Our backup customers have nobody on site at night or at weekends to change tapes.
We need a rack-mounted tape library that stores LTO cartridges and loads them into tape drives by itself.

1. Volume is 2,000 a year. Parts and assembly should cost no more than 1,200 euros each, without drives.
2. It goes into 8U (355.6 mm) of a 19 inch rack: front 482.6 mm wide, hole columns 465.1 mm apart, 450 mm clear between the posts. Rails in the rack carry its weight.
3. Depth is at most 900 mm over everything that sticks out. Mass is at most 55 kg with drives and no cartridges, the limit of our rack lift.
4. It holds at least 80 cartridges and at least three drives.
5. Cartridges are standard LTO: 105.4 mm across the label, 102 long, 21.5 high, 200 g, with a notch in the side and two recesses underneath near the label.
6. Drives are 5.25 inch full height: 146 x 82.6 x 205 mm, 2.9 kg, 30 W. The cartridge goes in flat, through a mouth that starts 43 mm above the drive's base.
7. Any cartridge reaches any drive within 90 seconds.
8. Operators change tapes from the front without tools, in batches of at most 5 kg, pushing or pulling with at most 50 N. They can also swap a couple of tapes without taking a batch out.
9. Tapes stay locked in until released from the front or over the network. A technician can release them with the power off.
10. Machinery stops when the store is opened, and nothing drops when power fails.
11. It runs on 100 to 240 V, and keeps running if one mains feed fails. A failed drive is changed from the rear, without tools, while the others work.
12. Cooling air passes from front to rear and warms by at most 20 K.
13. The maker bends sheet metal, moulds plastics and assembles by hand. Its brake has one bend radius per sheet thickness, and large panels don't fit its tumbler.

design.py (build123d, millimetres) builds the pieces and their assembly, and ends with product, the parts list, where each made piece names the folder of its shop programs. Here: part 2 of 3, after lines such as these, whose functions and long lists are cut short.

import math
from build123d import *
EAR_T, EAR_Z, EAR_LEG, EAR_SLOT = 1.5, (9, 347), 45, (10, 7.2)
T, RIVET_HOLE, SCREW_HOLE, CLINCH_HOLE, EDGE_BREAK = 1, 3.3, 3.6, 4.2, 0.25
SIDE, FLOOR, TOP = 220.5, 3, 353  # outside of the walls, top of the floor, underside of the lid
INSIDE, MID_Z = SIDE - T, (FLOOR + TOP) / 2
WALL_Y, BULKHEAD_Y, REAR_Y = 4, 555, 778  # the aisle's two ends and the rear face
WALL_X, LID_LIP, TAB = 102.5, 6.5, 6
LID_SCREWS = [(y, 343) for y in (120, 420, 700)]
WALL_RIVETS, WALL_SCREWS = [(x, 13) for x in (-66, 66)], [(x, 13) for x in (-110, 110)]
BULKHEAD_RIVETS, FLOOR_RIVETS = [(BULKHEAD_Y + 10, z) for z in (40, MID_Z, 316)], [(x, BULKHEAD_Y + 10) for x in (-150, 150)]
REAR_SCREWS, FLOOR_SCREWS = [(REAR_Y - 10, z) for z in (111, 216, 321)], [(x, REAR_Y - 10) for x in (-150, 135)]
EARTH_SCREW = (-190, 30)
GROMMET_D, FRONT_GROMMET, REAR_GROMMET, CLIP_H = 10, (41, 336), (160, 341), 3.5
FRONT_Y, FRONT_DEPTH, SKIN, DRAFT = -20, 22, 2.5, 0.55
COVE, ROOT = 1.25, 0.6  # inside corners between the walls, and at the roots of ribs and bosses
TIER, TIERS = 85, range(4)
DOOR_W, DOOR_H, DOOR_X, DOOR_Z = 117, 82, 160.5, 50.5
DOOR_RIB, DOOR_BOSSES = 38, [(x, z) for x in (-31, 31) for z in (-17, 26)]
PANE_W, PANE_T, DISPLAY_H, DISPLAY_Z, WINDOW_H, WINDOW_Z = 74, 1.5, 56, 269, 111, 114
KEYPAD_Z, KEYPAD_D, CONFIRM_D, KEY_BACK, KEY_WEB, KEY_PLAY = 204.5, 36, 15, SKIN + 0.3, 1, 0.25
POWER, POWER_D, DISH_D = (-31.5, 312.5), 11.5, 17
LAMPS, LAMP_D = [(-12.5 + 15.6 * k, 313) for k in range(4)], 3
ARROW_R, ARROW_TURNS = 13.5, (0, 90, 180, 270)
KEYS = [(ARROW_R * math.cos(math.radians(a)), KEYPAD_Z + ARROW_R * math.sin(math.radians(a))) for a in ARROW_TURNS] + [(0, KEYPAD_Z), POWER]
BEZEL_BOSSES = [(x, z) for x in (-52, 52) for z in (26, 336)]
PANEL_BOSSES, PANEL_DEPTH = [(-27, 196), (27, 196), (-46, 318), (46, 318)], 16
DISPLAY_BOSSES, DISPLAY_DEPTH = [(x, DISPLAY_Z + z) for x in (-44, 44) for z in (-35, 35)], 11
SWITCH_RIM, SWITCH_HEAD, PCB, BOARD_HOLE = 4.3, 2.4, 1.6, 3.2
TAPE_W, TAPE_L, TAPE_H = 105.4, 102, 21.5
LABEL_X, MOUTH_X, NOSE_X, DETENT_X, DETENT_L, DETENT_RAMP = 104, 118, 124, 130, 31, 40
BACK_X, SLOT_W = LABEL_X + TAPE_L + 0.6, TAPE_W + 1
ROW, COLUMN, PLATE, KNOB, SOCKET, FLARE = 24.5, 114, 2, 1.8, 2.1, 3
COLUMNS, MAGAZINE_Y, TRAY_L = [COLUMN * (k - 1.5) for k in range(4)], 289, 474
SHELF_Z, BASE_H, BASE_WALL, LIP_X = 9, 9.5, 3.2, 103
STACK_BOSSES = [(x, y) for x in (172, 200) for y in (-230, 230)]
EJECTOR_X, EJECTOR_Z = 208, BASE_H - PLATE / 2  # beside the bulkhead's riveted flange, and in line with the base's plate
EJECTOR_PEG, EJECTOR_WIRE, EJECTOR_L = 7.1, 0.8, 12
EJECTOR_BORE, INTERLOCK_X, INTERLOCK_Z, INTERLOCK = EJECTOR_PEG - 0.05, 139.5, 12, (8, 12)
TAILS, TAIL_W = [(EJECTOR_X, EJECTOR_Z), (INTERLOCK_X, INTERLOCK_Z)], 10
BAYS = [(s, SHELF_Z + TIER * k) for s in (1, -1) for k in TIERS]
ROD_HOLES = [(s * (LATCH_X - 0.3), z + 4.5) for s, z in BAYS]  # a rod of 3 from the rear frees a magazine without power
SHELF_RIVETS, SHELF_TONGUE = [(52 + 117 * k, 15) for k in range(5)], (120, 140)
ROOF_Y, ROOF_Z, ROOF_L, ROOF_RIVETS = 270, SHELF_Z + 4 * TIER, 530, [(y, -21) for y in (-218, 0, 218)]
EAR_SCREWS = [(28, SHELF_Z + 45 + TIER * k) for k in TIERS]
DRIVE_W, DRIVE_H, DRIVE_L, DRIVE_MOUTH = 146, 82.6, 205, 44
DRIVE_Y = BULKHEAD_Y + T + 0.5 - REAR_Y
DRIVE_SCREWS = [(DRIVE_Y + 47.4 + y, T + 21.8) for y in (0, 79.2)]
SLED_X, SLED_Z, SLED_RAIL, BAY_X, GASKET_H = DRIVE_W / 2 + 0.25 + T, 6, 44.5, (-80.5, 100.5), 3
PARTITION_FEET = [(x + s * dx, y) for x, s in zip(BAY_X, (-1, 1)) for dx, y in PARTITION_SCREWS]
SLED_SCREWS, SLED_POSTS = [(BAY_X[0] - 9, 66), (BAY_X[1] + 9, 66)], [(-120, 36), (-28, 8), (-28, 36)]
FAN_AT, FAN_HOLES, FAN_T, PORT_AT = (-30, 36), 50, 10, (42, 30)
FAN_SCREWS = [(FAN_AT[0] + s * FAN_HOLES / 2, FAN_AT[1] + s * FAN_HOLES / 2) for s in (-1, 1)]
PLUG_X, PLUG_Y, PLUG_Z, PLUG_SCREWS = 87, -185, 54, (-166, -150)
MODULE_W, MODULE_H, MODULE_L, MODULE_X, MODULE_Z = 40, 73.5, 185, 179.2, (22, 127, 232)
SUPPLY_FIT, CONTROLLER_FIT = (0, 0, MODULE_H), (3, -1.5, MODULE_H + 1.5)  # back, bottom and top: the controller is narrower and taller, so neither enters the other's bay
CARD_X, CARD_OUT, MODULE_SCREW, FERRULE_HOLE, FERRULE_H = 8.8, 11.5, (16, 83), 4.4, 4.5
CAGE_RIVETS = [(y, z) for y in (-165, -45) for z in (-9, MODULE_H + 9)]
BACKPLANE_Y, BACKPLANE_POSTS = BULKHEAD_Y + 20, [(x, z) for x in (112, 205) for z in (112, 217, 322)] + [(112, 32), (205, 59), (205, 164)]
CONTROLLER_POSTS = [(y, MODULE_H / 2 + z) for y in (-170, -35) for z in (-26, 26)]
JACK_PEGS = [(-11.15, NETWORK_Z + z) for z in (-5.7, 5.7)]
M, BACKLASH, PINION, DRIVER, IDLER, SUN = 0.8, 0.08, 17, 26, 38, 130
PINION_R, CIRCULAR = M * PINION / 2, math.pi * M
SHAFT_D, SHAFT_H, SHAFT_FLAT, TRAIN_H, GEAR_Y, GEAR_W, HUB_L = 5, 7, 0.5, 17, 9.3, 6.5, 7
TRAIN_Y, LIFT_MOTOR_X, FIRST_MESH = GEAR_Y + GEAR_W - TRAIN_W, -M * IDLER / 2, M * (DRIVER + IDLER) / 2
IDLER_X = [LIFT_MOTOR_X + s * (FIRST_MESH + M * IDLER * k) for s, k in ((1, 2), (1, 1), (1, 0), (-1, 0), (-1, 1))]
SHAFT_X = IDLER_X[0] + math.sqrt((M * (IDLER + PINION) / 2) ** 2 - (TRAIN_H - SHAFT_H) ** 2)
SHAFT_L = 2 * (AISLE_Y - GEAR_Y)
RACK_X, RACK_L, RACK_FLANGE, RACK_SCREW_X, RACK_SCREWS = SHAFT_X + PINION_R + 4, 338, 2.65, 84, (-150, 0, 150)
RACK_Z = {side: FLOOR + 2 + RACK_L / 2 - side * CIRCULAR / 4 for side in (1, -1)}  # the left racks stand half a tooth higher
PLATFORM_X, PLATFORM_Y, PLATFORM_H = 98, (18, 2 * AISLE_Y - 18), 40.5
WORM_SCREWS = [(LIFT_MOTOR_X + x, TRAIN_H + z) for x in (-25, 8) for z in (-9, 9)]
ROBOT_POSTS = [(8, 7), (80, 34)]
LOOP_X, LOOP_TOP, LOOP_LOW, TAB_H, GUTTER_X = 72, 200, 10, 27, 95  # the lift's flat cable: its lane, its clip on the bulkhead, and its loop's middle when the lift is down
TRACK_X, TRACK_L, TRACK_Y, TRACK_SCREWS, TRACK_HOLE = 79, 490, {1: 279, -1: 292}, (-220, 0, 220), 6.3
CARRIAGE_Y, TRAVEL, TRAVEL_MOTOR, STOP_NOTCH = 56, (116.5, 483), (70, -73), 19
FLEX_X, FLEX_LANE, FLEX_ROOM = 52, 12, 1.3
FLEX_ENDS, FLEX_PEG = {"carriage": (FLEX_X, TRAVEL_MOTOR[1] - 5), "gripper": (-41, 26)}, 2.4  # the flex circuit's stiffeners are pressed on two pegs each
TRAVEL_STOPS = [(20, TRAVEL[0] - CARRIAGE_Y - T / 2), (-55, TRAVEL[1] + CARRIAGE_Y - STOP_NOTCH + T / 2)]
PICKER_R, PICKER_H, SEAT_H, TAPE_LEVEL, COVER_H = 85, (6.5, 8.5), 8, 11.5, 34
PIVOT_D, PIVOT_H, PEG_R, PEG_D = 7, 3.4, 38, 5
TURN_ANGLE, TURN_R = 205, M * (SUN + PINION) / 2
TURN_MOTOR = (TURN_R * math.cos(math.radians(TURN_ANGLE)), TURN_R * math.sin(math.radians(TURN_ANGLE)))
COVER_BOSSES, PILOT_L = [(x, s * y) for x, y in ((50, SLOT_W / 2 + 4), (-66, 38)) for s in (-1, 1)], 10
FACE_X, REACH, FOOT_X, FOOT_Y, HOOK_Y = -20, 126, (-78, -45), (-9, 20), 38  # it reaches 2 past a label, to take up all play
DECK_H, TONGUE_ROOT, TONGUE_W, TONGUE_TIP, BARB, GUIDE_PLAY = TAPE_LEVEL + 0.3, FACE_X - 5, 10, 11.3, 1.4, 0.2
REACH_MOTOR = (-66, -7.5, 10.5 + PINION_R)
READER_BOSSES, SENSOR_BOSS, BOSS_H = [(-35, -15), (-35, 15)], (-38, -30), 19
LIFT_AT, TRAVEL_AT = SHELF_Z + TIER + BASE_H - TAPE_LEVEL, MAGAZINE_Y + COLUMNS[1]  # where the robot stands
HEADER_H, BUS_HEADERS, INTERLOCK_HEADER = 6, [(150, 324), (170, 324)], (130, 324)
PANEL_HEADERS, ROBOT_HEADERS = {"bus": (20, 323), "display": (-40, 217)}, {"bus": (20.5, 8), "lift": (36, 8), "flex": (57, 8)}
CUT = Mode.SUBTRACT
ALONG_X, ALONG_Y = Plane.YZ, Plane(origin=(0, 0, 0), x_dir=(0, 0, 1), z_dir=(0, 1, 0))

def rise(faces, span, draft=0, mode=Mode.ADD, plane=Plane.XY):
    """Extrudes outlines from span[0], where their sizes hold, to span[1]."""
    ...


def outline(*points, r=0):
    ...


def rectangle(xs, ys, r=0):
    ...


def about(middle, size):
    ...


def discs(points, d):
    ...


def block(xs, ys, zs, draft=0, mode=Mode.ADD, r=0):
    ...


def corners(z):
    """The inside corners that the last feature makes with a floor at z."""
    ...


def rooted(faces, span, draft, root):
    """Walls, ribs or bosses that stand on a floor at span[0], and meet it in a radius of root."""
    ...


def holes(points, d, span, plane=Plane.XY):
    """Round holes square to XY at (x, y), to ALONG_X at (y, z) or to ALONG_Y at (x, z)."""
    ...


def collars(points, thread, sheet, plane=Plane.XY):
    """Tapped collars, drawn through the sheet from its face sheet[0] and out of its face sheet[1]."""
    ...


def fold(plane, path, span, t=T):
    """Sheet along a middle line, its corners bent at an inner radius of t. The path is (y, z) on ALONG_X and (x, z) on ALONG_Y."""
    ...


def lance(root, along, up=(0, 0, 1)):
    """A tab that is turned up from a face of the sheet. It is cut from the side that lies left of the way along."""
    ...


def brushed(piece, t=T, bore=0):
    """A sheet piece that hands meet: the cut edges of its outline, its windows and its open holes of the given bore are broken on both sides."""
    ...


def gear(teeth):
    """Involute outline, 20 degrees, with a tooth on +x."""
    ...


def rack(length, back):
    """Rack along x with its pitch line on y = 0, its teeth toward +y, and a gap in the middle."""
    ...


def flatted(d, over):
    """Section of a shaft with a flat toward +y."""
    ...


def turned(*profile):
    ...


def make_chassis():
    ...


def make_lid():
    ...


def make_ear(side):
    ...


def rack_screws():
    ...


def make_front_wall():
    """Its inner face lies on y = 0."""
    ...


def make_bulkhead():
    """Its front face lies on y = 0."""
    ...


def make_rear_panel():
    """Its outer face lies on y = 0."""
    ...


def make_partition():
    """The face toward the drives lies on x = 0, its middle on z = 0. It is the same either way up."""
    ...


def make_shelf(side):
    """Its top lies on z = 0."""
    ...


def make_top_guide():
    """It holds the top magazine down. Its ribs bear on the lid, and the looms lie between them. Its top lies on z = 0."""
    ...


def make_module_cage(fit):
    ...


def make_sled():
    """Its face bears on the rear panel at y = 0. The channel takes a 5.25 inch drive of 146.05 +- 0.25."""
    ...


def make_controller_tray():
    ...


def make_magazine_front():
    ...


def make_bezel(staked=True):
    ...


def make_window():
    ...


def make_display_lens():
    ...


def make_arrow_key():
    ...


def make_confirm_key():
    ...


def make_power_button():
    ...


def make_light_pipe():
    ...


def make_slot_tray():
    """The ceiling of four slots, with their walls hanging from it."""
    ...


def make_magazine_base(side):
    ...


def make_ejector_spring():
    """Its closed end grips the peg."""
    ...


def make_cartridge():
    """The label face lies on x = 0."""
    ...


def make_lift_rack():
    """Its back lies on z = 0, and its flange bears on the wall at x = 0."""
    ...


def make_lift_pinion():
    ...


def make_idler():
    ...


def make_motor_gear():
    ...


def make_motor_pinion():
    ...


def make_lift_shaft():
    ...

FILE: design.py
def make_platform():
    with BuildPart() as platform:
        (front, rear), lip = PLATFORM_Y, PLATFORM_X + 1.5 * T
        fold(ALONG_X, [(front + T / 2, PLATFORM_H), (front + T / 2, -T / 2), (rear - T / 2, -T / 2), (rear - T / 2, 15)], about(0, 2 * PLATFORM_X))
        fold(ALONG_Y, [(-lip, 8.5), (-lip, -T / 2), (lip, -T / 2), (lip, 8.5)], (front + 8, rear - 8))
        for s in (-1, 1):  # the front flange's ends run in the racks' grooves; the rear floats between its pinions
            for ys, height in (((front, front + 8), 2), ((rear - 8, rear), 15)):
                block(about(s * PLATFORM_X, 5), ys, (-T, height), mode=CUT)
        block(about(0, 2 * SHAFT_X - 16), (rear - T, rear), (PICKER_H[0] - 0.5, 15), mode=CUT)  # the picker passes here
        block((LOOP_X - 5, SHAFT_X - 8), (rear - T, rear), (PICKER_H[0] - 0.5, TAB_H))  # carries the flat cable's clip
        block(about(0, 160), (front, front + T), (PLATFORM_H - 1.5, PLATFORM_H), mode=CUT)
        holes([(-SHAFT_X, SHAFT_H), (SHAFT_X, SHAFT_H)], 7, PLATFORM_Y, ALONG_Y)
        for places, d in (([(LIFT_MOTOR_X, TRAIN_H)], 11), (WORM_SCREWS, 3.4), ([(x, TRAIN_H) for x in IDLER_X] + ROBOT_POSTS, CLINCH_HOLE)):
            holes(places, d, (front, front + T), ALONG_Y)
        collars([(s * (TRACK_X + TRACK_HOLE), TRACK_Y[s] + y) for s in (1, -1) for y in TRACK_SCREWS], 3, (-T, 0))
        for x, y in TRAVEL_STOPS:
            lance((x, y, 0), (-1, 0, 0))
    return platform.part


def make_travel_rack():
    """The carriage's edge runs along x = 0, under the teeth."""
    with BuildPart() as piece:
        pitch_line = TRAVEL_MOTOR[0] + PINION_R - TRACK_X
        block((0, TRACK_HOLE + 4.5), about(0, TRACK_L), (0, 3))
        rise([Pos(pitch_line, 0) * Rot(0, 0, 90) * rack(TRACK_L, 2.6 - pitch_line)], (3, 6))
        with BuildSketch():
            for y in TRACK_SCREWS:
                with Locations((TRACK_HOLE, y)):
                    SlotOverall(5.6, 4.3, rotation=90) if y else Circle(2.15)
        extrude(amount=3, mode=CUT)
    return piece.part


def motor_seat(plane):
    """Holes for an N20 motor whose face lies on the plane, through a wall of 1.5 toward its normal."""
    rise(discs([(0, 0)], 4.2), (0, 1.5), mode=CUT, plane=plane)
    rise(discs([(-4.5, 0), (4.5, 0)], 1.8), (0, 1.5), mode=CUT, plane=plane)
    rise(discs([(-4.5, 0), (4.5, 0)], 3), (1.5, 0.9), 45, CUT, plane)


TRAVEL_SEAT = Plane(origin=(*TRAVEL_MOTOR, SEAT_H), x_dir=(0, 1, 0), z_dir=(0, 0, -1))
TURN_SEAT = Plane(origin=(*TURN_MOTOR, SEAT_H), x_dir=(0, 1, 0), z_dir=(0, 0, -1))
REACH_SEAT = Plane(origin=REACH_MOTOR, x_dir=(1, 0, 0), z_dir=(0, -1, 0))

def make_carriage():
    with BuildPart() as carriage:
        (x, y), edge = TRAVEL_MOTOR, TRACK_X - 0.3
        block((-edge, edge), (-CARRIAGE_Y, CARRIAGE_Y), (0.5, 2.7), r=3)
        rise(discs([(a * 68, b * 46) for a in (-1, 1) for b in (-1, 1)], 10), (0.5, 0), 45)  # sliding pads
        block(about(TRAVEL_STOPS[1][0], TAB + 3), (CARRIAGE_Y - STOP_NOTCH, CARRIAGE_Y), (0.5, 2.7), mode=CUT)
        rise([gear(SUN)], (2.7, 5.7))
        rise(discs([(0, 0)], 96), (0.5, 3.7), 3, CUT)
        rise(discs([(0, 0)], 93), (5.7, PICKER_H[0]))  # thrust ring
        holes([(0, 0)], 88, (5.7, PICKER_H[0]))
        holes([(0, 0)], PIVOT_D + 0.25, (3.7, 5.7))
        with BuildSketch(Plane.XY.offset(3.7)):
            SlotArc(Edge.make_three_point_arc((PEG_R, 0), (0, PEG_R), (-PEG_R, 0)), PEG_D + 0.4)
        extrude(amount=2, mode=CUT)
        block((FLEX_X - FLEX_LANE / 2 - 2, x + 5.5), (y - 11, 1 - CARRIAGE_Y), (0.5, 2.7))
        block(about(FLEX_X, FLEX_LANE), (y - 11, CARRIAGE_Y), (0.5, FLEX_ROOM), mode=CUT)  # the flex circuit lies on the deck under here
        block((x - 10.5, x + 5.5), about(y, 21.4), (2.7, SEAT_H), 1)
        block((x - 8.4, x + 12), about(y, 17), (0.5, SEAT_H - 1.5), 1, CUT)
        rise(discs([(FLEX_X + dx, FLEX_ENDS["carriage"][1]) for dx in (-4, 4)], FLEX_PEG), (2.7, 5.2))
        motor_seat(TRAVEL_SEAT)
    return carriage.part


def picker_outline():
    with BuildSketch() as plan:
        Circle(PICKER_R)
        Rectangle(2 * PICKER_R + 2, SLOT_W + 15.6, mode=Mode.INTERSECT)
        fillet(plan.vertices().filter_by(lambda v: abs(v.Y) > 1), 4)
    return plan.face()


def make_picker():
    """It reaches toward +x."""
    with BuildPart() as picker:
        under, floor, half = *PICKER_H, SLOT_W / 2
        rise(discs([(0, 0)], 2 * PICKER_R + 10), PICKER_H)
        for s in (-1, 1):
            rooted([outline((FACE_X + 2, s * half), (58, s * half), (64, s * (half + 1)), (64, s * (half + 2.4)), (FACE_X + 2, s * (half + 2.4)))], (floor, COVER_H), DRAFT, PLATE / 2)
        for s, start in ((1, FOOT_X[0]), (-1, FOOT_X[1])):  # skids; the long one guides the gripper too
            skid = outline((floor, start), (TAPE_LEVEL, start), (TAPE_LEVEL, 79), (TAPE_LEVEL - 1.2, 81.5), (floor, 81.5))
            rise([skid], about(s * (FOOT_Y[1] + GUIDE_PLAY + 1), 2), plane=ALONG_Y)
            fillet(corners(floor).filter_by(Axis.X).filter_by(lambda e: not 0 < e.center().Y < FOOT_Y[1] + 1), ROOT)
        with BuildSketch(Plane.XY.offset(floor)):  # the flex circuit winds onto this wall as the picker turns
            SlotArc(Edge.make_circle(PICKER_R - 1.2, start_angle=142, end_angle=218), 2)
        extrude(amount=12, taper=DRAFT)
        fillet(corners(floor), PLATE / 2)
        rise([picker_outline()], (under, COVER_H), mode=Mode.INTERSECT)
        rise(discs(COVER_BOSSES[:2], 6.6), (floor, COVER_H), DRAFT)
        rooted(discs(COVER_BOSSES[2:], 6.6), (floor, COVER_H), DRAFT, ROOT)
        rise(discs(COVER_BOSSES, 2.3), (COVER_H, COVER_H - PILOT_L), DRAFT, CUT)
        rise(discs(COVER_BOSSES, 3.6), (under, COVER_H - PILOT_L), DRAFT, CUT)
        middle = Plane(origin=(REACH_MOTOR[0] + 25 * CIRCULAR, 0, REACH_MOTOR[2] - PINION_R), x_dir=(1, 0, 0), z_dir=(0, -1, 0))
        rise([rack(142, 2.5)], (GUIDE_PLAY - FOOT_Y[0], 4 - FOOT_Y[0]), plane=middle)
        block((FOOT_X[0], 68), (FOOT_Y[0] - 5.5, FOOT_Y[0] - 4), (floor, TAPE_LEVEL - 0.3))  # keeps the pinion on its shaft
        fillet(corners(floor).sort_by(Axis.Y)[0], ROOT)
        for xs in ((FOOT_X[0] - 2, FOOT_X[0]), (FOOT_X[1] + REACH, FOOT_X[1] + REACH + 2)):  # stops
            block(xs, (-6, 12), (floor, TAPE_LEVEL - 0.3))
        rise(discs([(0, 0)], PIVOT_D), (under, PIVOT_H))
        holes([(0, 0)], 4, (PIVOT_H, floor))
        rise(discs([(PEG_R, 0)], PEG_D), (under, 4))
        block(about(TURN_MOTOR[0], 10.6), about(TURN_MOTOR[1], 12.6), (SEAT_H, floor), mode=CUT)
        motor_seat(TURN_SEAT)
    return picker.part


def make_picker_cover():
    with BuildPart() as cover:
        with BuildSketch():
            add(picker_outline())
            with Locations(TURN_MOTOR):
                RectangleRounded(14, 16, 2, mode=CUT)
            with Locations(*COVER_BOSSES):
                Circle(1.7, mode=CUT)
        extrude(amount=T)
    return cover.part


def make_gripper():
    with BuildPart() as gripper:
        floor, top, deck, wide = PICKER_H[1], COVER_H - 0.3, DECK_H + 2, 50
        slot, low, high = about(HOOK_Y, TONGUE_W + 2), TAPE_LEVEL - 1.05, TAPE_LEVEL - 0.05
        block(FOOT_X, FOOT_Y, (floor, floor + 2))
        block((FOOT_X[1] - 2, FOOT_X[1]), FOOT_Y, (floor + 2, DECK_H))
        for y in (FOOT_Y[0] + 0.8, FOOT_Y[1] - 0.8):  # these lengthen the foot's guide
            block((FOOT_X[1], FACE_X - 4), about(y, 1.6), (floor + 1.5, DECK_H))
        block((FOOT_X[1] - 2, FACE_X), (-wide, wide), (DECK_H, deck))
        for ys in ((-wide, -slot[1]), (SENSOR_BOSS[1] + 4, -9), (9, slot[0]), (slot[1], wide)):  # push face
            block((FACE_X - 2.2, FACE_X), ys, (deck, top - 3), DRAFT)
        # Two pointed tongues find the gap under a cartridge and spring to its height. Their barbs are higher than it can rise
        tongue = outline((low, TONGUE_ROOT - 5), (DECK_H, TONGUE_ROOT - 5), (DECK_H, TONGUE_ROOT), (high, TONGUE_ROOT), (high, FACE_X + 9.2), (TAPE_LEVEL + BARB, FACE_X + 9.2),
                         (TAPE_LEVEL + BARB, FACE_X + 10.4), (TONGUE_TIP + 0.5, FACE_X + 13.2), (TONGUE_TIP, FACE_X + 13.2), (low, FACE_X + 11))
        for y in (-HOOK_Y, HOOK_Y):
            block((TONGUE_ROOT, FACE_X), about(y, TONGUE_W + 2), (DECK_H, deck), mode=CUT)
            rise([tongue], about(y, TONGUE_W), plane=ALONG_Y)
        rise([outline((floor + 2, FOOT_X[0]), (top, FOOT_X[0] + 1), (top, FOOT_X[1] - 10), (floor + 2, FOOT_X[1] - 2))], (FOOT_Y[0], REACH_MOTOR[1]), plane=ALONG_Y)  # motor wall
        motor_seat(REACH_SEAT)
        rise(discs([*READER_BOSSES, SENSOR_BOSS], 5), (deck, BOSS_H), 1)
        holes([*READER_BOSSES, SENSOR_BOSS], 1.7, (deck, BOSS_H))
        rise(discs([(FLEX_ENDS["gripper"][0], FLEX_ENDS["gripper"][1] + dy) for dy in (-4, 4)], FLEX_PEG), (deck, deck + 2.5))
    return gripper.part


# Bare boards, parts toward +z

def make_board(face, places, pegs=()):
    with BuildPart() as board:
        rise([face], (0, PCB))
        holes(places, BOARD_HOLE, (0, PCB))
        if pegs:
            holes(pegs, 3.25, (0, PCB))
    return board.part


def make_panel_board():
    return make_board(rectangle((-52, 52), (182, 329), 2), PANEL_BOSSES)


def make_robot_board():
    return make_board(rectangle((-84, -4), (3, 38), 1), [(-x, z) for x, z in ROBOT_POSTS])


def make_sled_board():
    return make_board(rectangle((-124, -24), (4, 40), 1), SLED_POSTS)


def make_backplane():
    return make_board(rectangle((-212, -77), (24, 332), 2), [(-x, z) for x, z in BACKPLANE_POSTS + ROD_HOLES[1:4]])


def make_controller_board():
    (low, high), (a, b), front = about(MODULE_H / 2, 62), about(MODULE_H / 2, 27), 2 - MODULE_L
    tip = -MODULE_L - CARD_OUT
    return make_board(outline((-2, low), (-2, high), (front, high), (front, b), (tip, b), (tip, a), (front, a), (front, low), r=1), CONTROLLER_POSTS, JACK_PEGS)


# Bought parts

def make_screw(d, length, head, height, point=0):
    tip = [(d / 2, point - length), (0.1 * d, -length)] if point else [(d / 2, 0.12 * d - length), (0.38 * d, -length)]
    return turned((0, height), (0.27 * head, height), (head / 2, 0.3 * height), (head / 2, 0), (d / 2, 0), *tip, (0, -length))


def make_sleeve(bore, outside, span):
    return turned((bore / 2, span[0]), (outside / 2, span[0]), (outside / 2, span[1]), (bore / 2, span[1]))


def make_rivet():
    return turned((0, 1.3), (1.2, 1.3), (3.35, 0.45), (3.35, 0), (1.6, 0), (1.6, -2 * T), (2.3, -2 * T - 0.3), (1.7, -5.2), (0, -5.2))


def make_thumb_screw():
    return turned((0, FERRULE_H + 3), (6, FERRULE_H + 3), (6, FERRULE_H), (1.15, FERRULE_H), (1.15, -T), (1.5, -T), (1.5, -4), (0, -4))


def make_ferrule():
    return turned((1.25, FERRULE_H), (3.5, FERRULE_H), (3.5, 0), (FERRULE_HOLE / 2, 0), (FERRULE_HOLE / 2, -0.9), (1.6, -0.9), (1.6, FERRULE_H - 1.5), (1.25, FERRULE_H - 1.5))


def make_grommet():
    with BuildPart() as grommet:
        for span in ((0, 2), (-T, -T - 2)):
            rise(discs([(0, 0)], GROMMET_D + 4), span)
        fillet(grommet.edges(), 0.8)
        rise(discs([(0, 0)], GROMMET_D), (0, -T))
        holes([(0, 0)], 7, (2, -T - 2))
    return grommet.part


def make_cable_clip():
    with BuildPart() as clip:
        block(about(0, 12), about(0, 8), (0, 0.7))
        block(about(0, 6), about(0, 8), (0.7, CLIP_H))
        block(about(0, 6), (-3, 4), (0.7, CLIP_H - 0.7), mode=CUT)
    return clip.part


def make_interlock():
    with BuildPart() as switch:
        w, h = INTERLOCK
        block(about(0, w + 3), about(0, h + 3), (0, 1.5))
        block(about(0, w), about(0, h), (6, -13))
        rise([outline((-h / 2 - 0.6, -T), (h / 2 + 0.6, -T), (h / 2, -5), (-h / 2, -5))], about(0, 4), plane=ALONG_X)  # barbs
        block(about(0, 4), (-4.3, -4), (2, 6), mode=CUT)
    return switch.part


def make_interlock_lever():
    """The magazine's tail presses it 3 in; the last 0.6 is drawn into the tail."""
    with BuildPart() as lever:
        tip = EJECTOR_L + 0.6
        rise([outline((-4.3, 2), (-4, 2), (-4, 6.5), (3, tip - 0.3), (4.5, tip - 0.3), (4.5, tip), (2.9, tip), (-4.3, 6.6))], about(0, 4), plane=ALONG_X)
    return lever.part


def make_gasket():
    with BuildPart() as gasket:  # as squeezed
        block((BAY_X[0] + 0.5, BAY_X[1] - 0.5), (-11, -1), (0, GASKET_H))
    return gasket.part


def make_worm_motor():
    with BuildPart() as motor:
        block((-31.5, 14.5), about(0, 32), (-25, 0), r=3)
        rise(discs([(0, -12.5)], 24.4), (-31.5, -62.5), plane=ALONG_X)
        rise(discs([(0, -12.5)], 20), (-62.5, -71), plane=ALONG_X)  # encoder
        rise(discs([(0, 0)], 10), (0, 0.8))
        holes([(0, 0)], 6.1, (-20, 1))
        holes([(x, y) for x in (-25, 8) for y in (-9, 9)], 3, (-5, 0))
    return motor.part


def make_motor_shaft(d, inside, flat, length):
    with BuildPart() as shaft:
        rise(discs([(0, 0)], d), (-inside, flat))
        rise([flatted(d, d - 0.5)], (flat, length))
    return shaft.part


def make_small_motor():
    with BuildPart() as motor:
        block(about(0, 12), about(0, 10), (-9, 0))
        with BuildSketch(Plane.XY.offset(-9)):
            Circle(6)
            Rectangle(13, 10, mode=Mode.INTERSECT)
        extrude(amount=-17)
        block(about(0, 12), about(0, 10), (-27, -26))  # encoder board
        rise(discs([(0, 0)], 7.6), (-27, -32))
        rise(discs([(0, 0)], 4), (0, 0.8))
        holes([(0, 0)], 3.06, (-6, 1))
        holes([(-4.5, 0), (4.5, 0)], 1.6, (-2, 0))
    return motor.part


def make_reader():
    with BuildPart() as reader:
        block((-45, FACE_X - 3), about(0, 21), (15, 27))
        block(about(READER_BOSSES[0][0], 7), about(0, 37), (BOSS_H, BOSS_H + 1.5))
        holes(READER_BOSSES, 2.4, (BOSS_H, BOSS_H + 2))
    return reader.part


def make_sensor():
    with BuildPart() as sensor:
        block((SENSOR_BOSS[0] - 3, FACE_X - 2), about(SENSOR_BOSS[1], 6), (BOSS_H, BOSS_H + 1.5))
        block((FACE_X - 10, FACE_X - 2), about(SENSOR_BOSS[1], 6), (BOSS_H - 3, BOSS_H + 4))
        holes([SENSOR_BOSS], 2.4, (BOSS_H, BOSS_H + 2))
    return sensor.part


def make_display():
    with BuildPart() as display:
        block(about(0, 84), about(DISPLAY_Z, 62), (-SKIN - PANE_T - 0.5, -DISPLAY_DEPTH))
        block(about(0, 93), about(DISPLAY_Z, 75), (-DISPLAY_DEPTH, -DISPLAY_DEPTH - PCB))
        holes(DISPLAY_BOSSES, 2.6, (-DISPLAY_DEPTH, -DISPLAY_DEPTH - PCB))
    return display.part


def make_switch_body():
    with BuildPart() as body:
        block(about(0, 6), about(0, 6), (0, 3.5))
        for y in (-2.25, 2.25):
            block(about(0, 9), about(y, 0.7), (0, 0.3))
        holes([(0, 0)], 3.6, (2.45, 3.5))
    return body.part


def make_switch_button():
    with BuildPart() as button:
        rise(discs([(0, 0)], 3.5), (2.7, SWITCH_RIM))
        block(about(0, SWITCH_HEAD), about(0, SWITCH_HEAD), (SWITCH_RIM, 7.3))
    return button.part


def make_drive():
    with BuildPart() as drive:
        block(about(0, DRIVE_W), (DRIVE_Y, DRIVE_Y + DRIVE_L), (T, T + DRIVE_H))
        chamfer(drive.edges().filter_by(Axis.Y), 1)
        block(about(0, TAPE_W + 2), (DRIVE_Y, DRIVE_Y + 120), (DRIVE_MOUTH, DRIVE_MOUTH + TAPE_H + 1.5), mode=CUT)
        block((-60, 10), (DRIVE_Y, DRIVE_Y + DRIVE_L), (14, 38), mode=CUT)  # its own air way
        block(about(PORT_AT[0], 30), (DRIVE_Y + DRIVE_L, -1), about(PORT_AT[1], 14))
        for x in (-7, 7):
            block(about(PORT_AT[0] + x, 12), (-12, -1), about(PORT_AT[1], 8), mode=CUT)  # host ports
        for s in (-1, 1):
            holes(DRIVE_SCREWS, 3, (s * DRIVE_W / 2, s * (DRIVE_W / 2 - 6)), ALONG_X)
    return drive.part


def make_fan():
    with BuildPart() as fan:
        block(about(0, 60), about(0, 60), (0, FAN_T), r=4)
        holes([(0, 0)], 57, (0, FAN_T))
        holes([(a * FAN_HOLES / 2, b * FAN_HOLES / 2) for a in (-1, 1) for b in (-1, 1)], 4.3, (0, FAN_T))
        rise(discs([(0, 0)], 29), (0, FAN_T - 0.5))
        rise([Rot(0, 0, 120 * k) * rectangle((10, 29), (-1.5, 1.5)) for k in range(3)], (0, 2))
        with PolarLocations(20.5, 7), Locations((0, 0, 6)):
            Box(14, 11, 1, rotation=(30, 0, 0))
    return fan.part


def make_drive_plug():
    with BuildPart() as plug:
        seat = SLED_RAIL + T / 2
        block(about(PLUG_X, 14), (PLUG_Y, PLUG_Y + 12), (seat, PLUG_Z + 9))
        block(about(PLUG_X, 14), (PLUG_Y + 12, PLUG_SCREWS[1] + 6), (seat, seat + 2.5))
        block(about(PLUG_X, 8), (PLUG_Y - 9, PLUG_Y), about(PLUG_Z, 12))
        chamfer(plug.faces().sort_by(Axis.Y)[0].edges(), 1.5)
        holes([(PLUG_X, y) for y in PLUG_SCREWS], 3.4, (seat, seat + 3))
    return plug.part


def make_socket(size, slot, height, depth):
    with BuildPart() as socket:
        block(about(0, size[0]), about(0, size[1]), (0, height))
        block(about(0, slot[0]), about(0, slot[1]), (height - depth, height), mode=CUT)
        chamfer(socket.faces().sort_by(Axis.Z)[-1].inner_wires()[0].edges(), 1.5)
    return socket.part


def make_supply():
    with BuildPart() as supply:
        block((0, MODULE_W), (-MODULE_L, 0), (0, MODULE_H))
        chamfer(supply.edges().filter_by(Axis.Y), 1)
        block(about(CARD_X, PCB), (-MODULE_L - CARD_OUT, -MODULE_L), about(MODULE_H / 2, 64))
        block((5, MODULE_W), (0, T), (MODULE_H - 4, MODULE_SCREW[1] + 7))
        block((5, MODULE_W), (-1, 0), (MODULE_H - 4, MODULE_H - 1))
        holes([MODULE_SCREW], FERRULE_HOLE, (0, T), ALONG_Y)
        inlet = ALONG_Y.shift_origin((MODULE_W / 2, 0, 14))  # IEC 60320 C14
        rise([outline((-8.2, -12.2), (3.2, -12.2), (8.2, -7.2), (8.2, 7.2), (3.2, 12.2), (-8.2, 12.2))], (-18, 0), mode=CUT, plane=inlet)
        for x, z, tip in ((-7, -2, -3.5), (7, -2, -3.5), (0, 2, -0.5)):
            rise([rectangle(about(z, 4), about(x, 2))], (-18, tip), plane=inlet)
        rise([rectangle(about(35 + 6 * k, 5), about(x, 5)) for k in range(6) for x in (4, 17, 23, 29, 35)], (-MODULE_L, 0), mode=CUT, plane=ALONG_Y)  # its own air way
        block((6, 34), (0, 9), (25, 28))  # grip
    return supply.part


if __name__ == "__main__":
    def at(x, y, z, axis=(0, 0, 1), across=None):
        return Location(Plane(origin=(x, y, z), x_dir=across, z_dir=axis))

    def meshed(angle, teeth, way, other):
        """The angle of a gear with other teeth that lies in the direction way from a gear that stands at angle."""
        return way + 180 + (way - angle) * teeth / other + 180 / other

    UP, DOWN, FORE, AFT, LEFT, RIGHT = (0, 0, 1), (0, 0, -1), (0, -1, 0), (0, 1, 0), (-1, 0, 0), (1, 0, 0)
    SIDES, OUT = (1, -1), {1: RIGHT, -1: LEFT}
    face = Pos(0, FRONT_Y, 0) * Rot(90, 0, 0)
    trays = [Pos(0, MAGAZINE_Y, z + BASE_H + ROW * j) * Rot(0, 0, 90 - 90 * s) for s, z in BAYS for j in range(3)]
    stored = [(0, 0), (0, 1), (4, 2), (12, 3), (16, 0), (23, 1)]  # tray and column of each cartridge
    sleds = [Pos(0, REAR_Y, SLED_Z + TIER * k) for k in TIERS]
    modules = [Pos(MODULE_X, REAR_Y, z) for z in MODULE_Z]
    backplane = at(0, BACKPLANE_Y, 0, AFT, LEFT)
    socket_y = BACKPLANE_Y + PCB
    lift = Pos(0, 0, LIFT_AT)
    carriage = lift * Pos(0, TRAVEL_AT, 0)
    picker = carriage * Rot(0, 0, 180)
    tails = {x: [at(s * x, BULKHEAD_Y, z + up, FORE, RIGHT) for s, z in BAYS] for x, up in TAILS}
    gaskets = [Pos(0, REAR_Y, SLED_Z - GASKET_H + TIER * k) for k in range(5)]
    clips = [("Bulkhead-1", "frame", at(LOOP_X, BULKHEAD_Y, LOOP_TOP, FORE, DOWN)), ("Front wall-1", "frame", at(60, WALL_Y, TOP - 6.5, AFT, LEFT)),
             ("Bulkhead-1", "frame", at(0, BULKHEAD_Y + T, TOP - 4, AFT, RIGHT)), ("Platform-1", "lift", lift * at(LOOP_X, PLATFORM_Y[1], TAB_H - 8, AFT, UP)),
             ("Picker-1", "turn", picker * at(-52, -52, PICKER_H[1], UP, LEFT))]

    # Teeth in mesh: the lift's gears from right to left, as seen from the front, then the three small pinions
    centres = [(SHAFT_X, SHAFT_H), *[(x, TRAIN_H) for x in sorted([*IDLER_X, LIFT_MOTOR_X], reverse=True)], (-SHAFT_X, SHAFT_H)]
    counts, angles = [PINION, *[IDLER] * 3, DRIVER, *[IDLER] * 2, PINION], [-math.degrees((LIFT_AT + SHAFT_H - RACK_Z[1]) / PINION_R)]
    for (x0, z0), (x1, z1), a, b in zip(centres, centres[1:], counts, counts[1:]):
        angles.append(meshed(angles[-1], a, math.degrees(math.atan2(z1 - z0, x1 - x0)), b))
    gears = [lift * at(x, GEAR_Y if teeth == PINION else TRAIN_Y, z, AFT, RIGHT) * Rot(0, 0, -a) for (x, z), teeth, a in zip(centres, counts, angles)]
    shafts, driver = [gears[0], gears[-1]], gears[4]
    seats = [carriage * Location(TRAVEL_SEAT), picker * Location(TURN_SEAT), picker * Location(REACH_SEAT)]
    spins = [90 + math.degrees((TRAVEL_AT + TRAVEL_MOTOR[1] - TRACK_Y[1]) / PINION_R), 90 - meshed(180, SUN, TURN_ANGLE, PINION), -90]
    rotors = [seat * Rot(0, 0, a) for seat, a in zip(seats, spins)]

    # Fasteners: +z is the way each comes from
    rivets = {
        "Bulkhead rivet": [at(s * SIDE, y, z, OUT[s]) for s in SIDES for y, z in BULKHEAD_RIVETS] + [at(x, y, FLOOR - T, DOWN) for x, y in FLOOR_RIVETS],
        "Cage rivet": [at(SIDE, REAR_Y + y, level + z, RIGHT) for level in MODULE_Z for y, z in CAGE_RIVETS],
        "Guide rivet": [at(s * SIDE, ROOF_Y + y, ROOF_Z + z, OUT[s]) for s in SIDES for y, z in ROOF_RIVETS],
        "Wall rivet": [at(x, WALL_Y - 2 * T, z, FORE) for x, z in WALL_RIVETS],
        "Shelf rivet": [at(s * SIDE, y, level + z, OUT[s]) for s, level in BAYS for y, z in SHELF_RIVETS]}
    fix = {
        **rivets,
        "Partition screw": [at(x, y, FLOOR - T, DOWN) for x, y in PARTITION_FEET],
        "Rear screw": [at(s * SIDE, y, z, OUT[s]) for s in SIDES for y, z in REAR_SCREWS] + [at(x, y, FLOOR - T, DOWN) for x, y in FLOOR_SCREWS],
        "Earth screw": [at(EARTH_SCREW[0], REAR_Y + 0.5, EARTH_SCREW[1], AFT)],
        "Wall screw": [Pos(x, y, ROOF_Z + T) for x, y in WALL_SCREWS],
        "Ejector peg": [place * Pos(0, 0, -T) for place in tails[EJECTOR_X]],
        "Ear screw": [at(s * (SIDE + EAR_T), y, z, OUT[s]) for s in SIDES for y, z in EAR_SCREWS],
        "Lid screw": [at(s * (SIDE + T), y, z, OUT[s]) for s in SIDES for y, z in LID_SCREWS],
        "Rack screw": [at(x, y, z, way) for y, way in ((WALL_Y + 2.5, AFT), (BULKHEAD_Y - 2.5, FORE)) for x, z in rack_screws()],
        "Bezel screw": [at(x, WALL_Y, z, AFT) for x, z in BEZEL_BOSSES],
        "Display screw": [at(x, FRONT_Y + DISPLAY_DEPTH + PCB, z, AFT) for x, z in DISPLAY_BOSSES],
        "Panel screw": [at(x, FRONT_Y + PANEL_DEPTH + PCB, z, AFT) for x, z in PANEL_BOSSES],
        "Front screw": [at(s * DOOR_X + x, WALL_Y - T + BASE_WALL - (DOOR_Z - SHELF_Z + z - BASE_H + PLATE) * math.tan(math.radians(DRAFT)), level + DOOR_Z - SHELF_Z + z, AFT)
                        for s, level in BAYS for x, z in DOOR_BOSSES],
        "Stack screw": [tray * Pos(x, y, ROW - SOCKET) for tray in trays[2::3] for x, y in STACK_BOSSES],
        "Backplane post": [at(x, BULKHEAD_Y, z, AFT) for x, z in BACKPLANE_POSTS],
        "Backplane screw": [at(x, socket_y, z, AFT) for x, z in BACKPLANE_POSTS],
        "Drive screw": [sled * at(s * SLED_X, y, z, OUT[s]) for sled in sleds for s in SIDES for y, z in DRIVE_SCREWS],
        "Fan screw": [sled * at(x, T, z, AFT) for sled in sleds for x, z in FAN_SCREWS],
        "Plug screw": [sled * Pos(PLUG_X, y, SLED_RAIL + T / 2 + 2.5) for sled in sleds for y in PLUG_SCREWS],
        "Sled board post": [sled * at(SLED_X - T, y, z, RIGHT) for sled in sleds for y, z in SLED_POSTS],
        "Sled board screw": [sled * at(SLED_X - T + 5 + PCB, y, z, RIGHT) for sled in sleds for y, z in SLED_POSTS],
        "Thumb screw": [sled * at(x, T, z, AFT) for sled in sleds for x, z in SLED_SCREWS] + [m * at(MODULE_SCREW[0], T, MODULE_SCREW[1], AFT) for m in modules],
        "Controller post": [modules[2] * at(CONTROLLER_FIT[0], y, z, RIGHT) for y, z in CONTROLLER_POSTS],
        "Controller screw": [modules[2] * at(CARD_X + PCB / 2, y, z, RIGHT) for y, z in CONTROLLER_POSTS],
        "Idler post": [lift * at(x, PLATFORM_Y[0] + T, TRAIN_H, FORE) for x in IDLER_X],
        "Idler screw": [lift * at(x, PLATFORM_Y[0] + T - 8, TRAIN_H, FORE) for x in IDLER_X],
        "Lift motor screw": [lift * at(x, PLATFORM_Y[0], z, FORE) for x, z in WORM_SCREWS],
        "Robot board post": [lift * at(x, PLATFORM_Y[0], z, AFT) for x, z in ROBOT_POSTS],
        "Robot board screw": [lift * at(x, PLATFORM_Y[0] + 5 + PCB, z, AFT) for x, z in ROBOT_POSTS],
        "Shaft bush": [lift * at(s * SHAFT_X, y, SHAFT_H, way) for y, way in zip(PLATFORM_Y, (FORE, AFT)) for s in SIDES],
        "Track screw": [lift * Pos(s * (TRACK_X + TRACK_HOLE), TRACK_Y[s] + y, 3) for s in SIDES for y in TRACK_SCREWS],
        "Motor screw": [seat * Pos(x, 0, 1.5) for seat in seats for x in (-4.5, 4.5)],
        "Cover screw": [picker * Pos(x, y, COVER_H + T) for x, y in COVER_BOSSES],
        "Reader screw": [picker * Pos(x, y, BOSS_H + 1.5) for x, y in (*READER_BOSSES, SENSOR_BOSS)]}

    rivet, thumb_screw, ferrule, clip, grommet = make_rivet(), make_thumb_screw(), make_ferrule(), make_cable_clip(), make_grommet()
    m3x4, m3x5, m3x6 = (make_screw(3, length, 5.7, 1.65) for length in (4, 5, 6))
    m4x5, flanged = make_screw(4, 5, 7.6, 2.2), make_screw(3, 4, 6.9, 1.65)
    st22, st29, fan_screw = make_screw(2.2, 6.5, 4.2, 1.8, 1.8), make_screw(2.9, 9.5, 5.5, 2.4, 2.3), make_screw(5, 10, 8, 2.5, 2)
    long_screw, sunk_screw = make_screw(3, 80, 5.6, SOCKET), turned((0, 0), (1.5, 0), (0.8, -0.7), (0.8, -3), (0, -3))
    post = {length: make_sleeve(3, CLINCH_HOLE, (0, length)) for length in (5, 8, 20)}
    peg, spring, interlock, lever = make_sleeve(4, EJECTOR_PEG, (0, 5)), make_ejector_spring(), make_interlock(), make_interlock_lever()
    guide, gasket, sled_board = make_top_guide(), make_gasket(), make_sled_board()
    bush = turned((2.53, 1), (5.5, 1), (5.5, 0), (3.5, 0), (3.5, -4), (2.53, -4))
    partition, cage, sled, lift_rack, travel_rack = make_partition(), make_module_cage(SUPPLY_FIT), brushed(make_sled()), make_lift_rack(), make_travel_rack()
    shelves, bases = {s: make_shelf(s) for s in SIDES}, {s: make_magazine_base(s) for s in SIDES}
    front, tray, cartridge, arrow, pipe = make_magazine_front(), make_slot_tray(), make_cartridge(), make_arrow_key(), make_light_pipe()
    pinion, idler, shaft, motor_pinion = make_lift_pinion(), make_idler(), make_lift_shaft(), make_motor_pinion()
    motor, motor_shaft, switch, button = make_small_motor(), make_motor_shaft(3, 5, 1, 5), make_switch_body(), make_switch_button()
    drive, fan, plug, supply = make_drive(), make_fan(), make_drive_plug(), make_supply()
    drive_socket, supply_socket = make_socket((14, 18), (8.4, 12.4), 16, 10), make_socket((9, 70), (1.9, 64.6), 14, 10)

    assembly = Compound(children=[
        Pos() * brushed(make_chassis()),  # Chassis-1
        Pos(0, 0, TOP) * brushed(make_lid()),  # Lid-1
        Pos() * brushed(make_ear(1), EAR_T),  # Right ear-1
        Pos() * brushed(make_ear(-1), EAR_T),  # Left ear-1
        Pos(0, WALL_Y, 0) * make_front_wall(),  # Front wall-1
        Pos(0, BULKHEAD_Y, 0) * make_bulkhead(),  # Bulkhead-1
        Pos(0, REAR_Y, 0) * brushed(make_rear_panel(), bore=RIVET_HOLE),  # Rear panel-1
        *[Pos(x, 0, MID_Z) * Rot(0, a, 0) * partition for x, a in zip(BAY_X, (180, 0))],  # Partition
        *[m * cage for m in modules[:2]],  # Module cage
        modules[2] * make_module_cage(CONTROLLER_FIT),  # Controller cage-1
        *[Pos(0, 0, z) * shelves[1] for _, z in BAYS[:4]],  # Right shelf
        *[Pos(0, 0, z) * shelves[-1] for _, z in BAYS[4:]],  # Left shelf
        *[Pos(0, ROOF_Y, ROOF_Z) * Rot(0, 0, a) * guide for a in (0, 180)],  # Top guide
        *[place * spring for place in tails[EJECTOR_X]],  # Ejector spring
        *[place * interlock for place in tails[INTERLOCK_X]],  # Interlock switch
        *[place * lever for place in tails[INTERLOCK_X]],  # Interlock lever
        *[place * gasket for place in gaskets],  # Gasket
        *[at(x, y, z, AFT) * grommet for (x, z), y in ((FRONT_GROMMET, WALL_Y), (REAR_GROMMET, BULKHEAD_Y + T))],  # Grommet
        *[place * clip for _, _, place in clips],  # Cable clip
        face * make_bezel(),  # Bezel-1
        face * Pos(0, WINDOW_Z) * make_window(),  # Window-1
        face * Pos(0, DISPLAY_Z) * make_display_lens(),  # Display lens-1
        face * make_display(),  # Display-1
        face * Pos(0, 0, -PANEL_DEPTH - PCB) * make_panel_board(),  # Panel board-1
        *[face * Pos(x, z, -PANEL_DEPTH) * switch for x, z in KEYS],  # Switch body
        *[face * Pos(x, z, -PANEL_DEPTH) * button for x, z in KEYS],  # Switch button
        *[face * Pos(x, z) * Rot(0, 0, a) * arrow for (x, z), a in zip(KEYS, ARROW_TURNS)],  # Arrow key
        face * Pos(0, KEYPAD_Z) * make_confirm_key(),  # Confirm key-1
        face * Pos(*POWER) * make_power_button(),  # Power button-1
        *[face * Pos(x, z) * pipe for x, z in LAMPS],  # Light pipe
        *[face * Pos(s * DOOR_X, z + DOOR_Z - SHELF_Z) * front for s, z in BAYS],  # Magazine front
        *[Pos(0, 0, z) * bases[1] for _, z in BAYS[:4]],  # Right magazine base
        *[Pos(0, 0, z) * bases[-1] for _, z in BAYS[4:]],  # Left magazine base
        *[place * tray for place in trays],  # Slot tray
        picker * Pos(FACE_X, 0, TAPE_LEVEL) * cartridge,  # Cartridge-1
        *[trays[t] * Pos(LABEL_X, COLUMNS[c], 0) * cartridge for t, c in stored],  # Stored cartridge
        *[at(s * RACK_X, y, RACK_Z[s], OUT[-s], way) * lift_rack for y, way in ((WALL_Y, AFT), (BULKHEAD_Y, FORE)) for s in SIDES],  # Lift rack
        lift * make_platform(),  # Platform-1
        lift * at(LIFT_MOTOR_X, PLATFORM_Y[0] + T, TRAIN_H, FORE, RIGHT) * make_worm_motor(),  # Lift motor-1
        driver * Pos(0, 0, PLATFORM_Y[0] + T - TRAIN_Y) * Rot(0, 180, 0) * make_motor_shaft(6, 19, 3, 14),  # Lift motor shaft-1
        driver * make_motor_gear(),  # Motor gear-1
        driver * make_sleeve(5.9, 15, (-1.3, 0)),  # Gear retainer-1
        *[place * idler for place in gears[1:7:2]],  # Idler
        *[place * idler for place in gears[2:7:4]],  # Acetal idler
        *[place * Location(Plane(origin=(0, 0, SHAFT_L / 2), x_dir=UP, z_dir=RIGHT)) * shaft for place in shafts],  # Lift shaft
        *[place * pinion for place in shafts],  # Lift pinion
        *[place * Pos(0, 0, SHAFT_L) * Rot(180, 0, 0) * pinion for place in shafts],  # Lift pinion
        lift * at(0, PLATFORM_Y[0] + 5, 0, AFT, LEFT) * make_robot_board(),  # Robot board-1
        *[lift * Pos(s * TRACK_X, TRACK_Y[s]) * Rot(0, 0, 90 - 90 * s) * travel_rack for s in SIDES],  # Travel rack
        carriage * make_carriage(),  # Carriage-1
        picker * make_picker(),  # Picker-1
        picker * Pos(0, 0, COVER_H) * make_picker_cover(),  # Picker cover-1
        picker * at(0, 0, PIVOT_H, DOWN) * make_sleeve(3, 4, (-4, 0)),  # Pivot insert-1
        picker * at(0, 0, PIVOT_H, DOWN) * make_sleeve(3.2, 9, (0, 0.8)),  # Pivot washer-1
        picker * at(0, 0, PIVOT_H - 0.8, DOWN) * m3x5,  # Pivot screw-1
        picker * make_gripper(),  # Gripper-1
        picker * make_reader(),  # Barcode reader-1
        picker * make_sensor(),  # Cartridge sensor-1
        *[seat * motor for seat in seats[:2]],  # Gear motor
        *[place * motor_shaft for place in rotors[:2]],  # Gear motor shaft
        seats[2] * motor,  # Reach motor-1
        rotors[2] * motor_shaft,  # Reach motor shaft-1
        *[place * Pos(0, 0, 1.8) * motor_pinion for place in rotors],  # Motor pinion
        backplane * make_backplane(),  # Backplane-1
        *[at(PLUG_X, socket_y, SLED_Z + PLUG_Z + TIER * k, AFT, LEFT) * drive_socket for k in TIERS],  # Drive socket
        *[at(MODULE_X + CARD_X, socket_y, z + MODULE_H / 2, AFT, LEFT) * supply_socket for z in MODULE_Z[:2]],  # Supply socket
        at(MODULE_X + CARD_X, socket_y, MODULE_Z[2] + MODULE_H / 2, AFT, LEFT) * make_socket((9, 34), (1.9, 27.6), 14, 10),  # Controller socket-1
        *[place * sled for place in sleds],  # Sled
        *[place * drive for place in sleds],  # Tape drive
        *[place * at(FAN_AT[0], 0, FAN_AT[1], FORE, RIGHT) * fan for place in sleds],  # Fan
        *[place * plug for place in sleds],  # Drive plug

        *[place * at(SLED_X - T + 5, 0, 0, RIGHT, AFT) * sled_board for place in sleds],  # Sled board
        *[m * supply for m in modules[:2]],  # Power supply
        modules[2] * brushed(make_controller_tray()),  # Controller tray-1
        modules[2] * at(CARD_X - PCB / 2, 0, 0, RIGHT, AFT) * make_controller_board(),  # Controller board-1
        *[p * rivet for p in fix["Bulkhead rivet"]],  # Bulkhead rivet
        *[p * rivet for p in fix["Cage rivet"]],  # Cage rivet
        *[p * rivet for p in fix["Guide rivet"]],  # Guide rivet
        *[p * rivet for p in fix["Wall rivet"]],  # Wall rivet
        *[p * rivet for p in fix["Shelf rivet"]],  # Shelf rivet
        *[p * m3x5 for p in fix["Partition screw"]],  # Partition screw
        *[p * m3x5 for p in fix["Rear screw"]],  # Rear screw
        *[p * m4x5 for p in fix["Earth screw"]],  # Earth screw
        *[p * make_sleeve(4.3, 8, (-0.5, 0)) for p in fix["Earth screw"]],  # Earth washer
        *[p * m3x4 for p in fix["Wall screw"]],  # Wall screw
        *[p * peg for p in fix["Ejector peg"]],  # Ejector peg
        *[p * m4x5 for p in fix["Ear screw"]],  # Ear screw
        *[p * m3x5 for p in fix["Lid screw"]],  # Lid screw
        *[p * m3x6 for p in fix["Rack screw"]],  # Rack screw
        *[p * st29 for p in fix["Bezel screw"]],  # Bezel screw
        *[p * st22 for p in fix["Display screw"]],  # Display screw
        *[p * st29 for p in fix["Panel screw"]],  # Panel screw
        *[p * st29 for p in fix["Front screw"]],  # Front screw
        *[p * long_screw for p in fix["Stack screw"]],  # Stack screw
        *[p * post[20] for p in fix["Backplane post"]],  # Backplane post
        *[p * m3x6 for p in fix["Backplane screw"]],  # Backplane screw
        *[p * m3x5 for p in fix["Drive screw"]],  # Drive screw
        *[p * fan_screw for p in fix["Fan screw"]],  # Fan screw
        *[p * m3x6 for p in fix["Plug screw"]],  # Plug screw
        *[p * post[5] for p in fix["Sled board post"]],  # Sled board post
        *[p * m3x6 for p in fix["Sled board screw"]],  # Sled board screw
        *[p * thumb_screw for p in fix["Thumb screw"]],  # Thumb screw
        *[p * ferrule for p in fix["Thumb screw"]],  # Ferrule
        *[p * post[5] for p in fix["Controller post"]],  # Controller post
        *[p * m3x6 for p in fix["Controller screw"]],  # Controller screw
        *[p * post[8] for p in fix["Idler post"]],  # Idler post
        *[p * m3x6 for p in fix["Idler screw"]],  # Idler screw
        *[p * m3x5 for p in fix["Lift motor screw"]],  # Lift motor screw
        *[p * post[5] for p in fix["Robot board post"]],  # Robot board post
        *[p * m3x6 for p in fix["Robot board screw"]],  # Robot board screw
        *[p * bush for p in fix["Shaft bush"]],  # Shaft bush
        *[p * flanged for p in fix["Track screw"]],  # Track screw
        *[p * sunk_screw for p in fix["Motor screw"]],  # Motor screw
        *[p * st29 for p in fix["Cover screw"]],  # Cover screw
        *[p * st22 for p in fix["Reader screw"]],  # Reader screw
    ])

    def named(name, first, last=None):
        return [f"{name}-{k}" for k in range(first, (last or first) + 1)]

    def every(name):
        return named(name, 1, len(fix[name]))

    def share(name, k, n):
        """The fasteners of that name in unit k, which has n of them."""
        return every(name)[n * k:n * k + n]

    def put(copies, way, travel):
        return {"put": [copies] if isinstance(copies, str) else copies, "from": list(way), "travel": travel}

    def fit(name, copies=None, travel=15, sign=1):
        """Steps that put fasteners in, each along its own axis."""
        ways = {}
        for copy in copies or every(name):
            axis = fix[name][int(copy.rpartition("-")[2]) - 1].z_axis.direction
            ways.setdefault(tuple(sign * round(v) for v in axis), []).append(copy)
        return [put(group, way, travel) for way, group in ways.items()]

    def lead(copies, *moves):
        return {"put": copies, "path": [list(move) for move in moves]}

    def group(name, first, *steps):
        return {"group": name, "steps": [{"put": [first]}, *steps]}

    def joint(name, kind, on, place, axis=None, **more):
        return {"name": name, "type": kind, "on": on, "moves": name, "at": list(place.position), "axis": list(axis or place.z_axis.direction), **more}

    def made(material, finish, *names, **more):
        return {name: {"folder": name.lower().replace(" ", "_"), "material": material, "finish": finish, **more} for name in names}

    def bought(what, *names, **more):
        return {name: {"bought": what, **more} for name in names}

    def thread(d, pitch, start, end, male=False):
        return {"male": male, "d": d, "pitch": pitch, "from": list(start), "to": list(end)}

    def tapped(d, points):
        return [thread(d, 0.5 if d == 3 else 0.7, a, b) for a, b in points]

    def pair(*points, d=1.2, spread=(0.4, 0.3, 0.3)):
        """A feed and its return, side by side."""
        return [{"d": d, "finish": finish, "through": [[body, list((Pos(Vector(spread) * d * s) * (place if isinstance(place, Location) else Pos(place))).position), list(way)]
                                                       for body, place, way in points]} for s, finish in ((1, "red plastic"), (-1, "black plastic"))]

    GREY, BLACK, ZINC, SHEET = "#7d7f89 plastic", "black plastic", "zinc steel", "galvanised steel DX51D"
    LTO = "LTO tape cartridge 105.4 x 102 x 21.5"
    WORM = "worm gear motor 12 V 30 rpm, 0.5 N m, 46 x 32, shaft 6 mm, encoder"
    N20 = "micro metal gear motor N20, 12 V, {}, encoder, shaft to order: 3 x 5 with flat and knurl"
    FAST, STRONG = N20.format("60 rpm, 0.045 N m"), N20.format("30 rpm, 0.09 N m")
    MICRO = "snap-in lever microswitch for a 1 mm panel, 8 x 12, normally open, 12 V 3 A, 0.5 N"
    CAPTIVE = "self-clinching captive panel screw M3 x 4, head 12"
    TACT = "tactile switch 6 x 6 x 7.3, surface mount, square head, 2.6 N"
    base_of = [f"{side} magazine base-{k + 1}" for side in ("Right", "Left") for k in TIERS]
    shelf_of = [f"{side} shelf-{k + 1}" for side in ("Right", "Left") for k in TIERS]
    caps = [*named("Arrow key", 1, 4), "Confirm key-1", "Power button-1"]
    tapes = [[f"Stored cartridge-{n + 1}" for n, (t, _) in enumerate(stored) if t // 3 == k] for k in range(8)]
    units = [*(f"sled {k + 1}" for k in TIERS), "supply 1", "supply 2", "controller"]
    unit_of = [*(u for u in units[:4] for _ in SLED_SCREWS), *units[4:]]
    captive = {unit: [k + 1 for k, u in enumerate(unit_of) if u == unit] for unit in units}
    ferrules = {unit: [f"Ferrule-{k}" for k in captive[unit]] for unit in units}
    faces = dict(zip(units, [*named("Sled", 1, 4), *named("Power supply", 1, 2), "Controller tray-1"]))
    clinch = {unit: [put([f"Ferrule-{k}", f"Thumb screw-{k}"], AFT, 10) for k in captive[unit]] for unit in units}
    train = ["right shaft", "idler 1", "idler 2", "idler 3", "lift motor", "idler 4", "idler 5", "left shaft"]
    wheels = ["Lift pinion-1", "Idler-1", "Acetal idler-1", "Idler-2", "Motor gear-1", "Idler-3", "Acetal idler-2", "Lift pinion-2"]
    axes = {"travel motor": "Gear motor shaft-1", "turn motor": "Gear motor shaft-2", "reach motor": "Reach motor shaft-1"}
    LOWEST, HIGHEST = FLOOR + T - LIFT_AT, TOP - PLATFORM_H - LIFT_AT
    PER_DEGREE, LATCH_BEND, MAIL_BEND = math.radians(PINION_R), 4.5, 2.4
    LIFT_RATE = PER_DEGREE * DRIVER / PINION
    third_drive = SLED_Z + 2 * TIER + DRIVE_MOUTH + 0.5 - TAPE_LEVEL - LIFT_AT
    to_slot, facing_aft = -(LABEL_X - FACE_X) / PER_DEGREE, {"turn motor": 90 * SUN / PINION}
    to_drive = {"lift motor": third_drive / LIFT_RATE, **facing_aft, "travel motor": (PLATFORM_Y[1] - PICKER_R - 2 - TRAVEL_AT) / PER_DEGREE}

    def header(name, way, pins=(0, 0, 0)):
        return "lift", lift * Pos(pins) * Pos(ROBOT_HEADERS[name][0], PLATFORM_Y[0] + 5 + PCB + (1.5 if name == "flex" else HEADER_H), ROBOT_HEADERS[name][1]), way

    def clipped(k):
        _, body, place = clips[k]
        return body, place * Pos(0, 0, CLIP_H / 2), tuple(round(v) for v in place.x_axis.direction)

    def forward(k):
        (x, z), lane = BUS_HEADERS[k], REAR_GROMMET[0] + 3.2 * k - 1.6
        return [("frame", (x, socket_y + HEADER_H, z), AFT), ("frame", (x, socket_y + 12, REAR_GROMMET[1]), FORE), ("frame", (lane, BULKHEAD_Y, REAR_GROMMET[1]), FORE)]
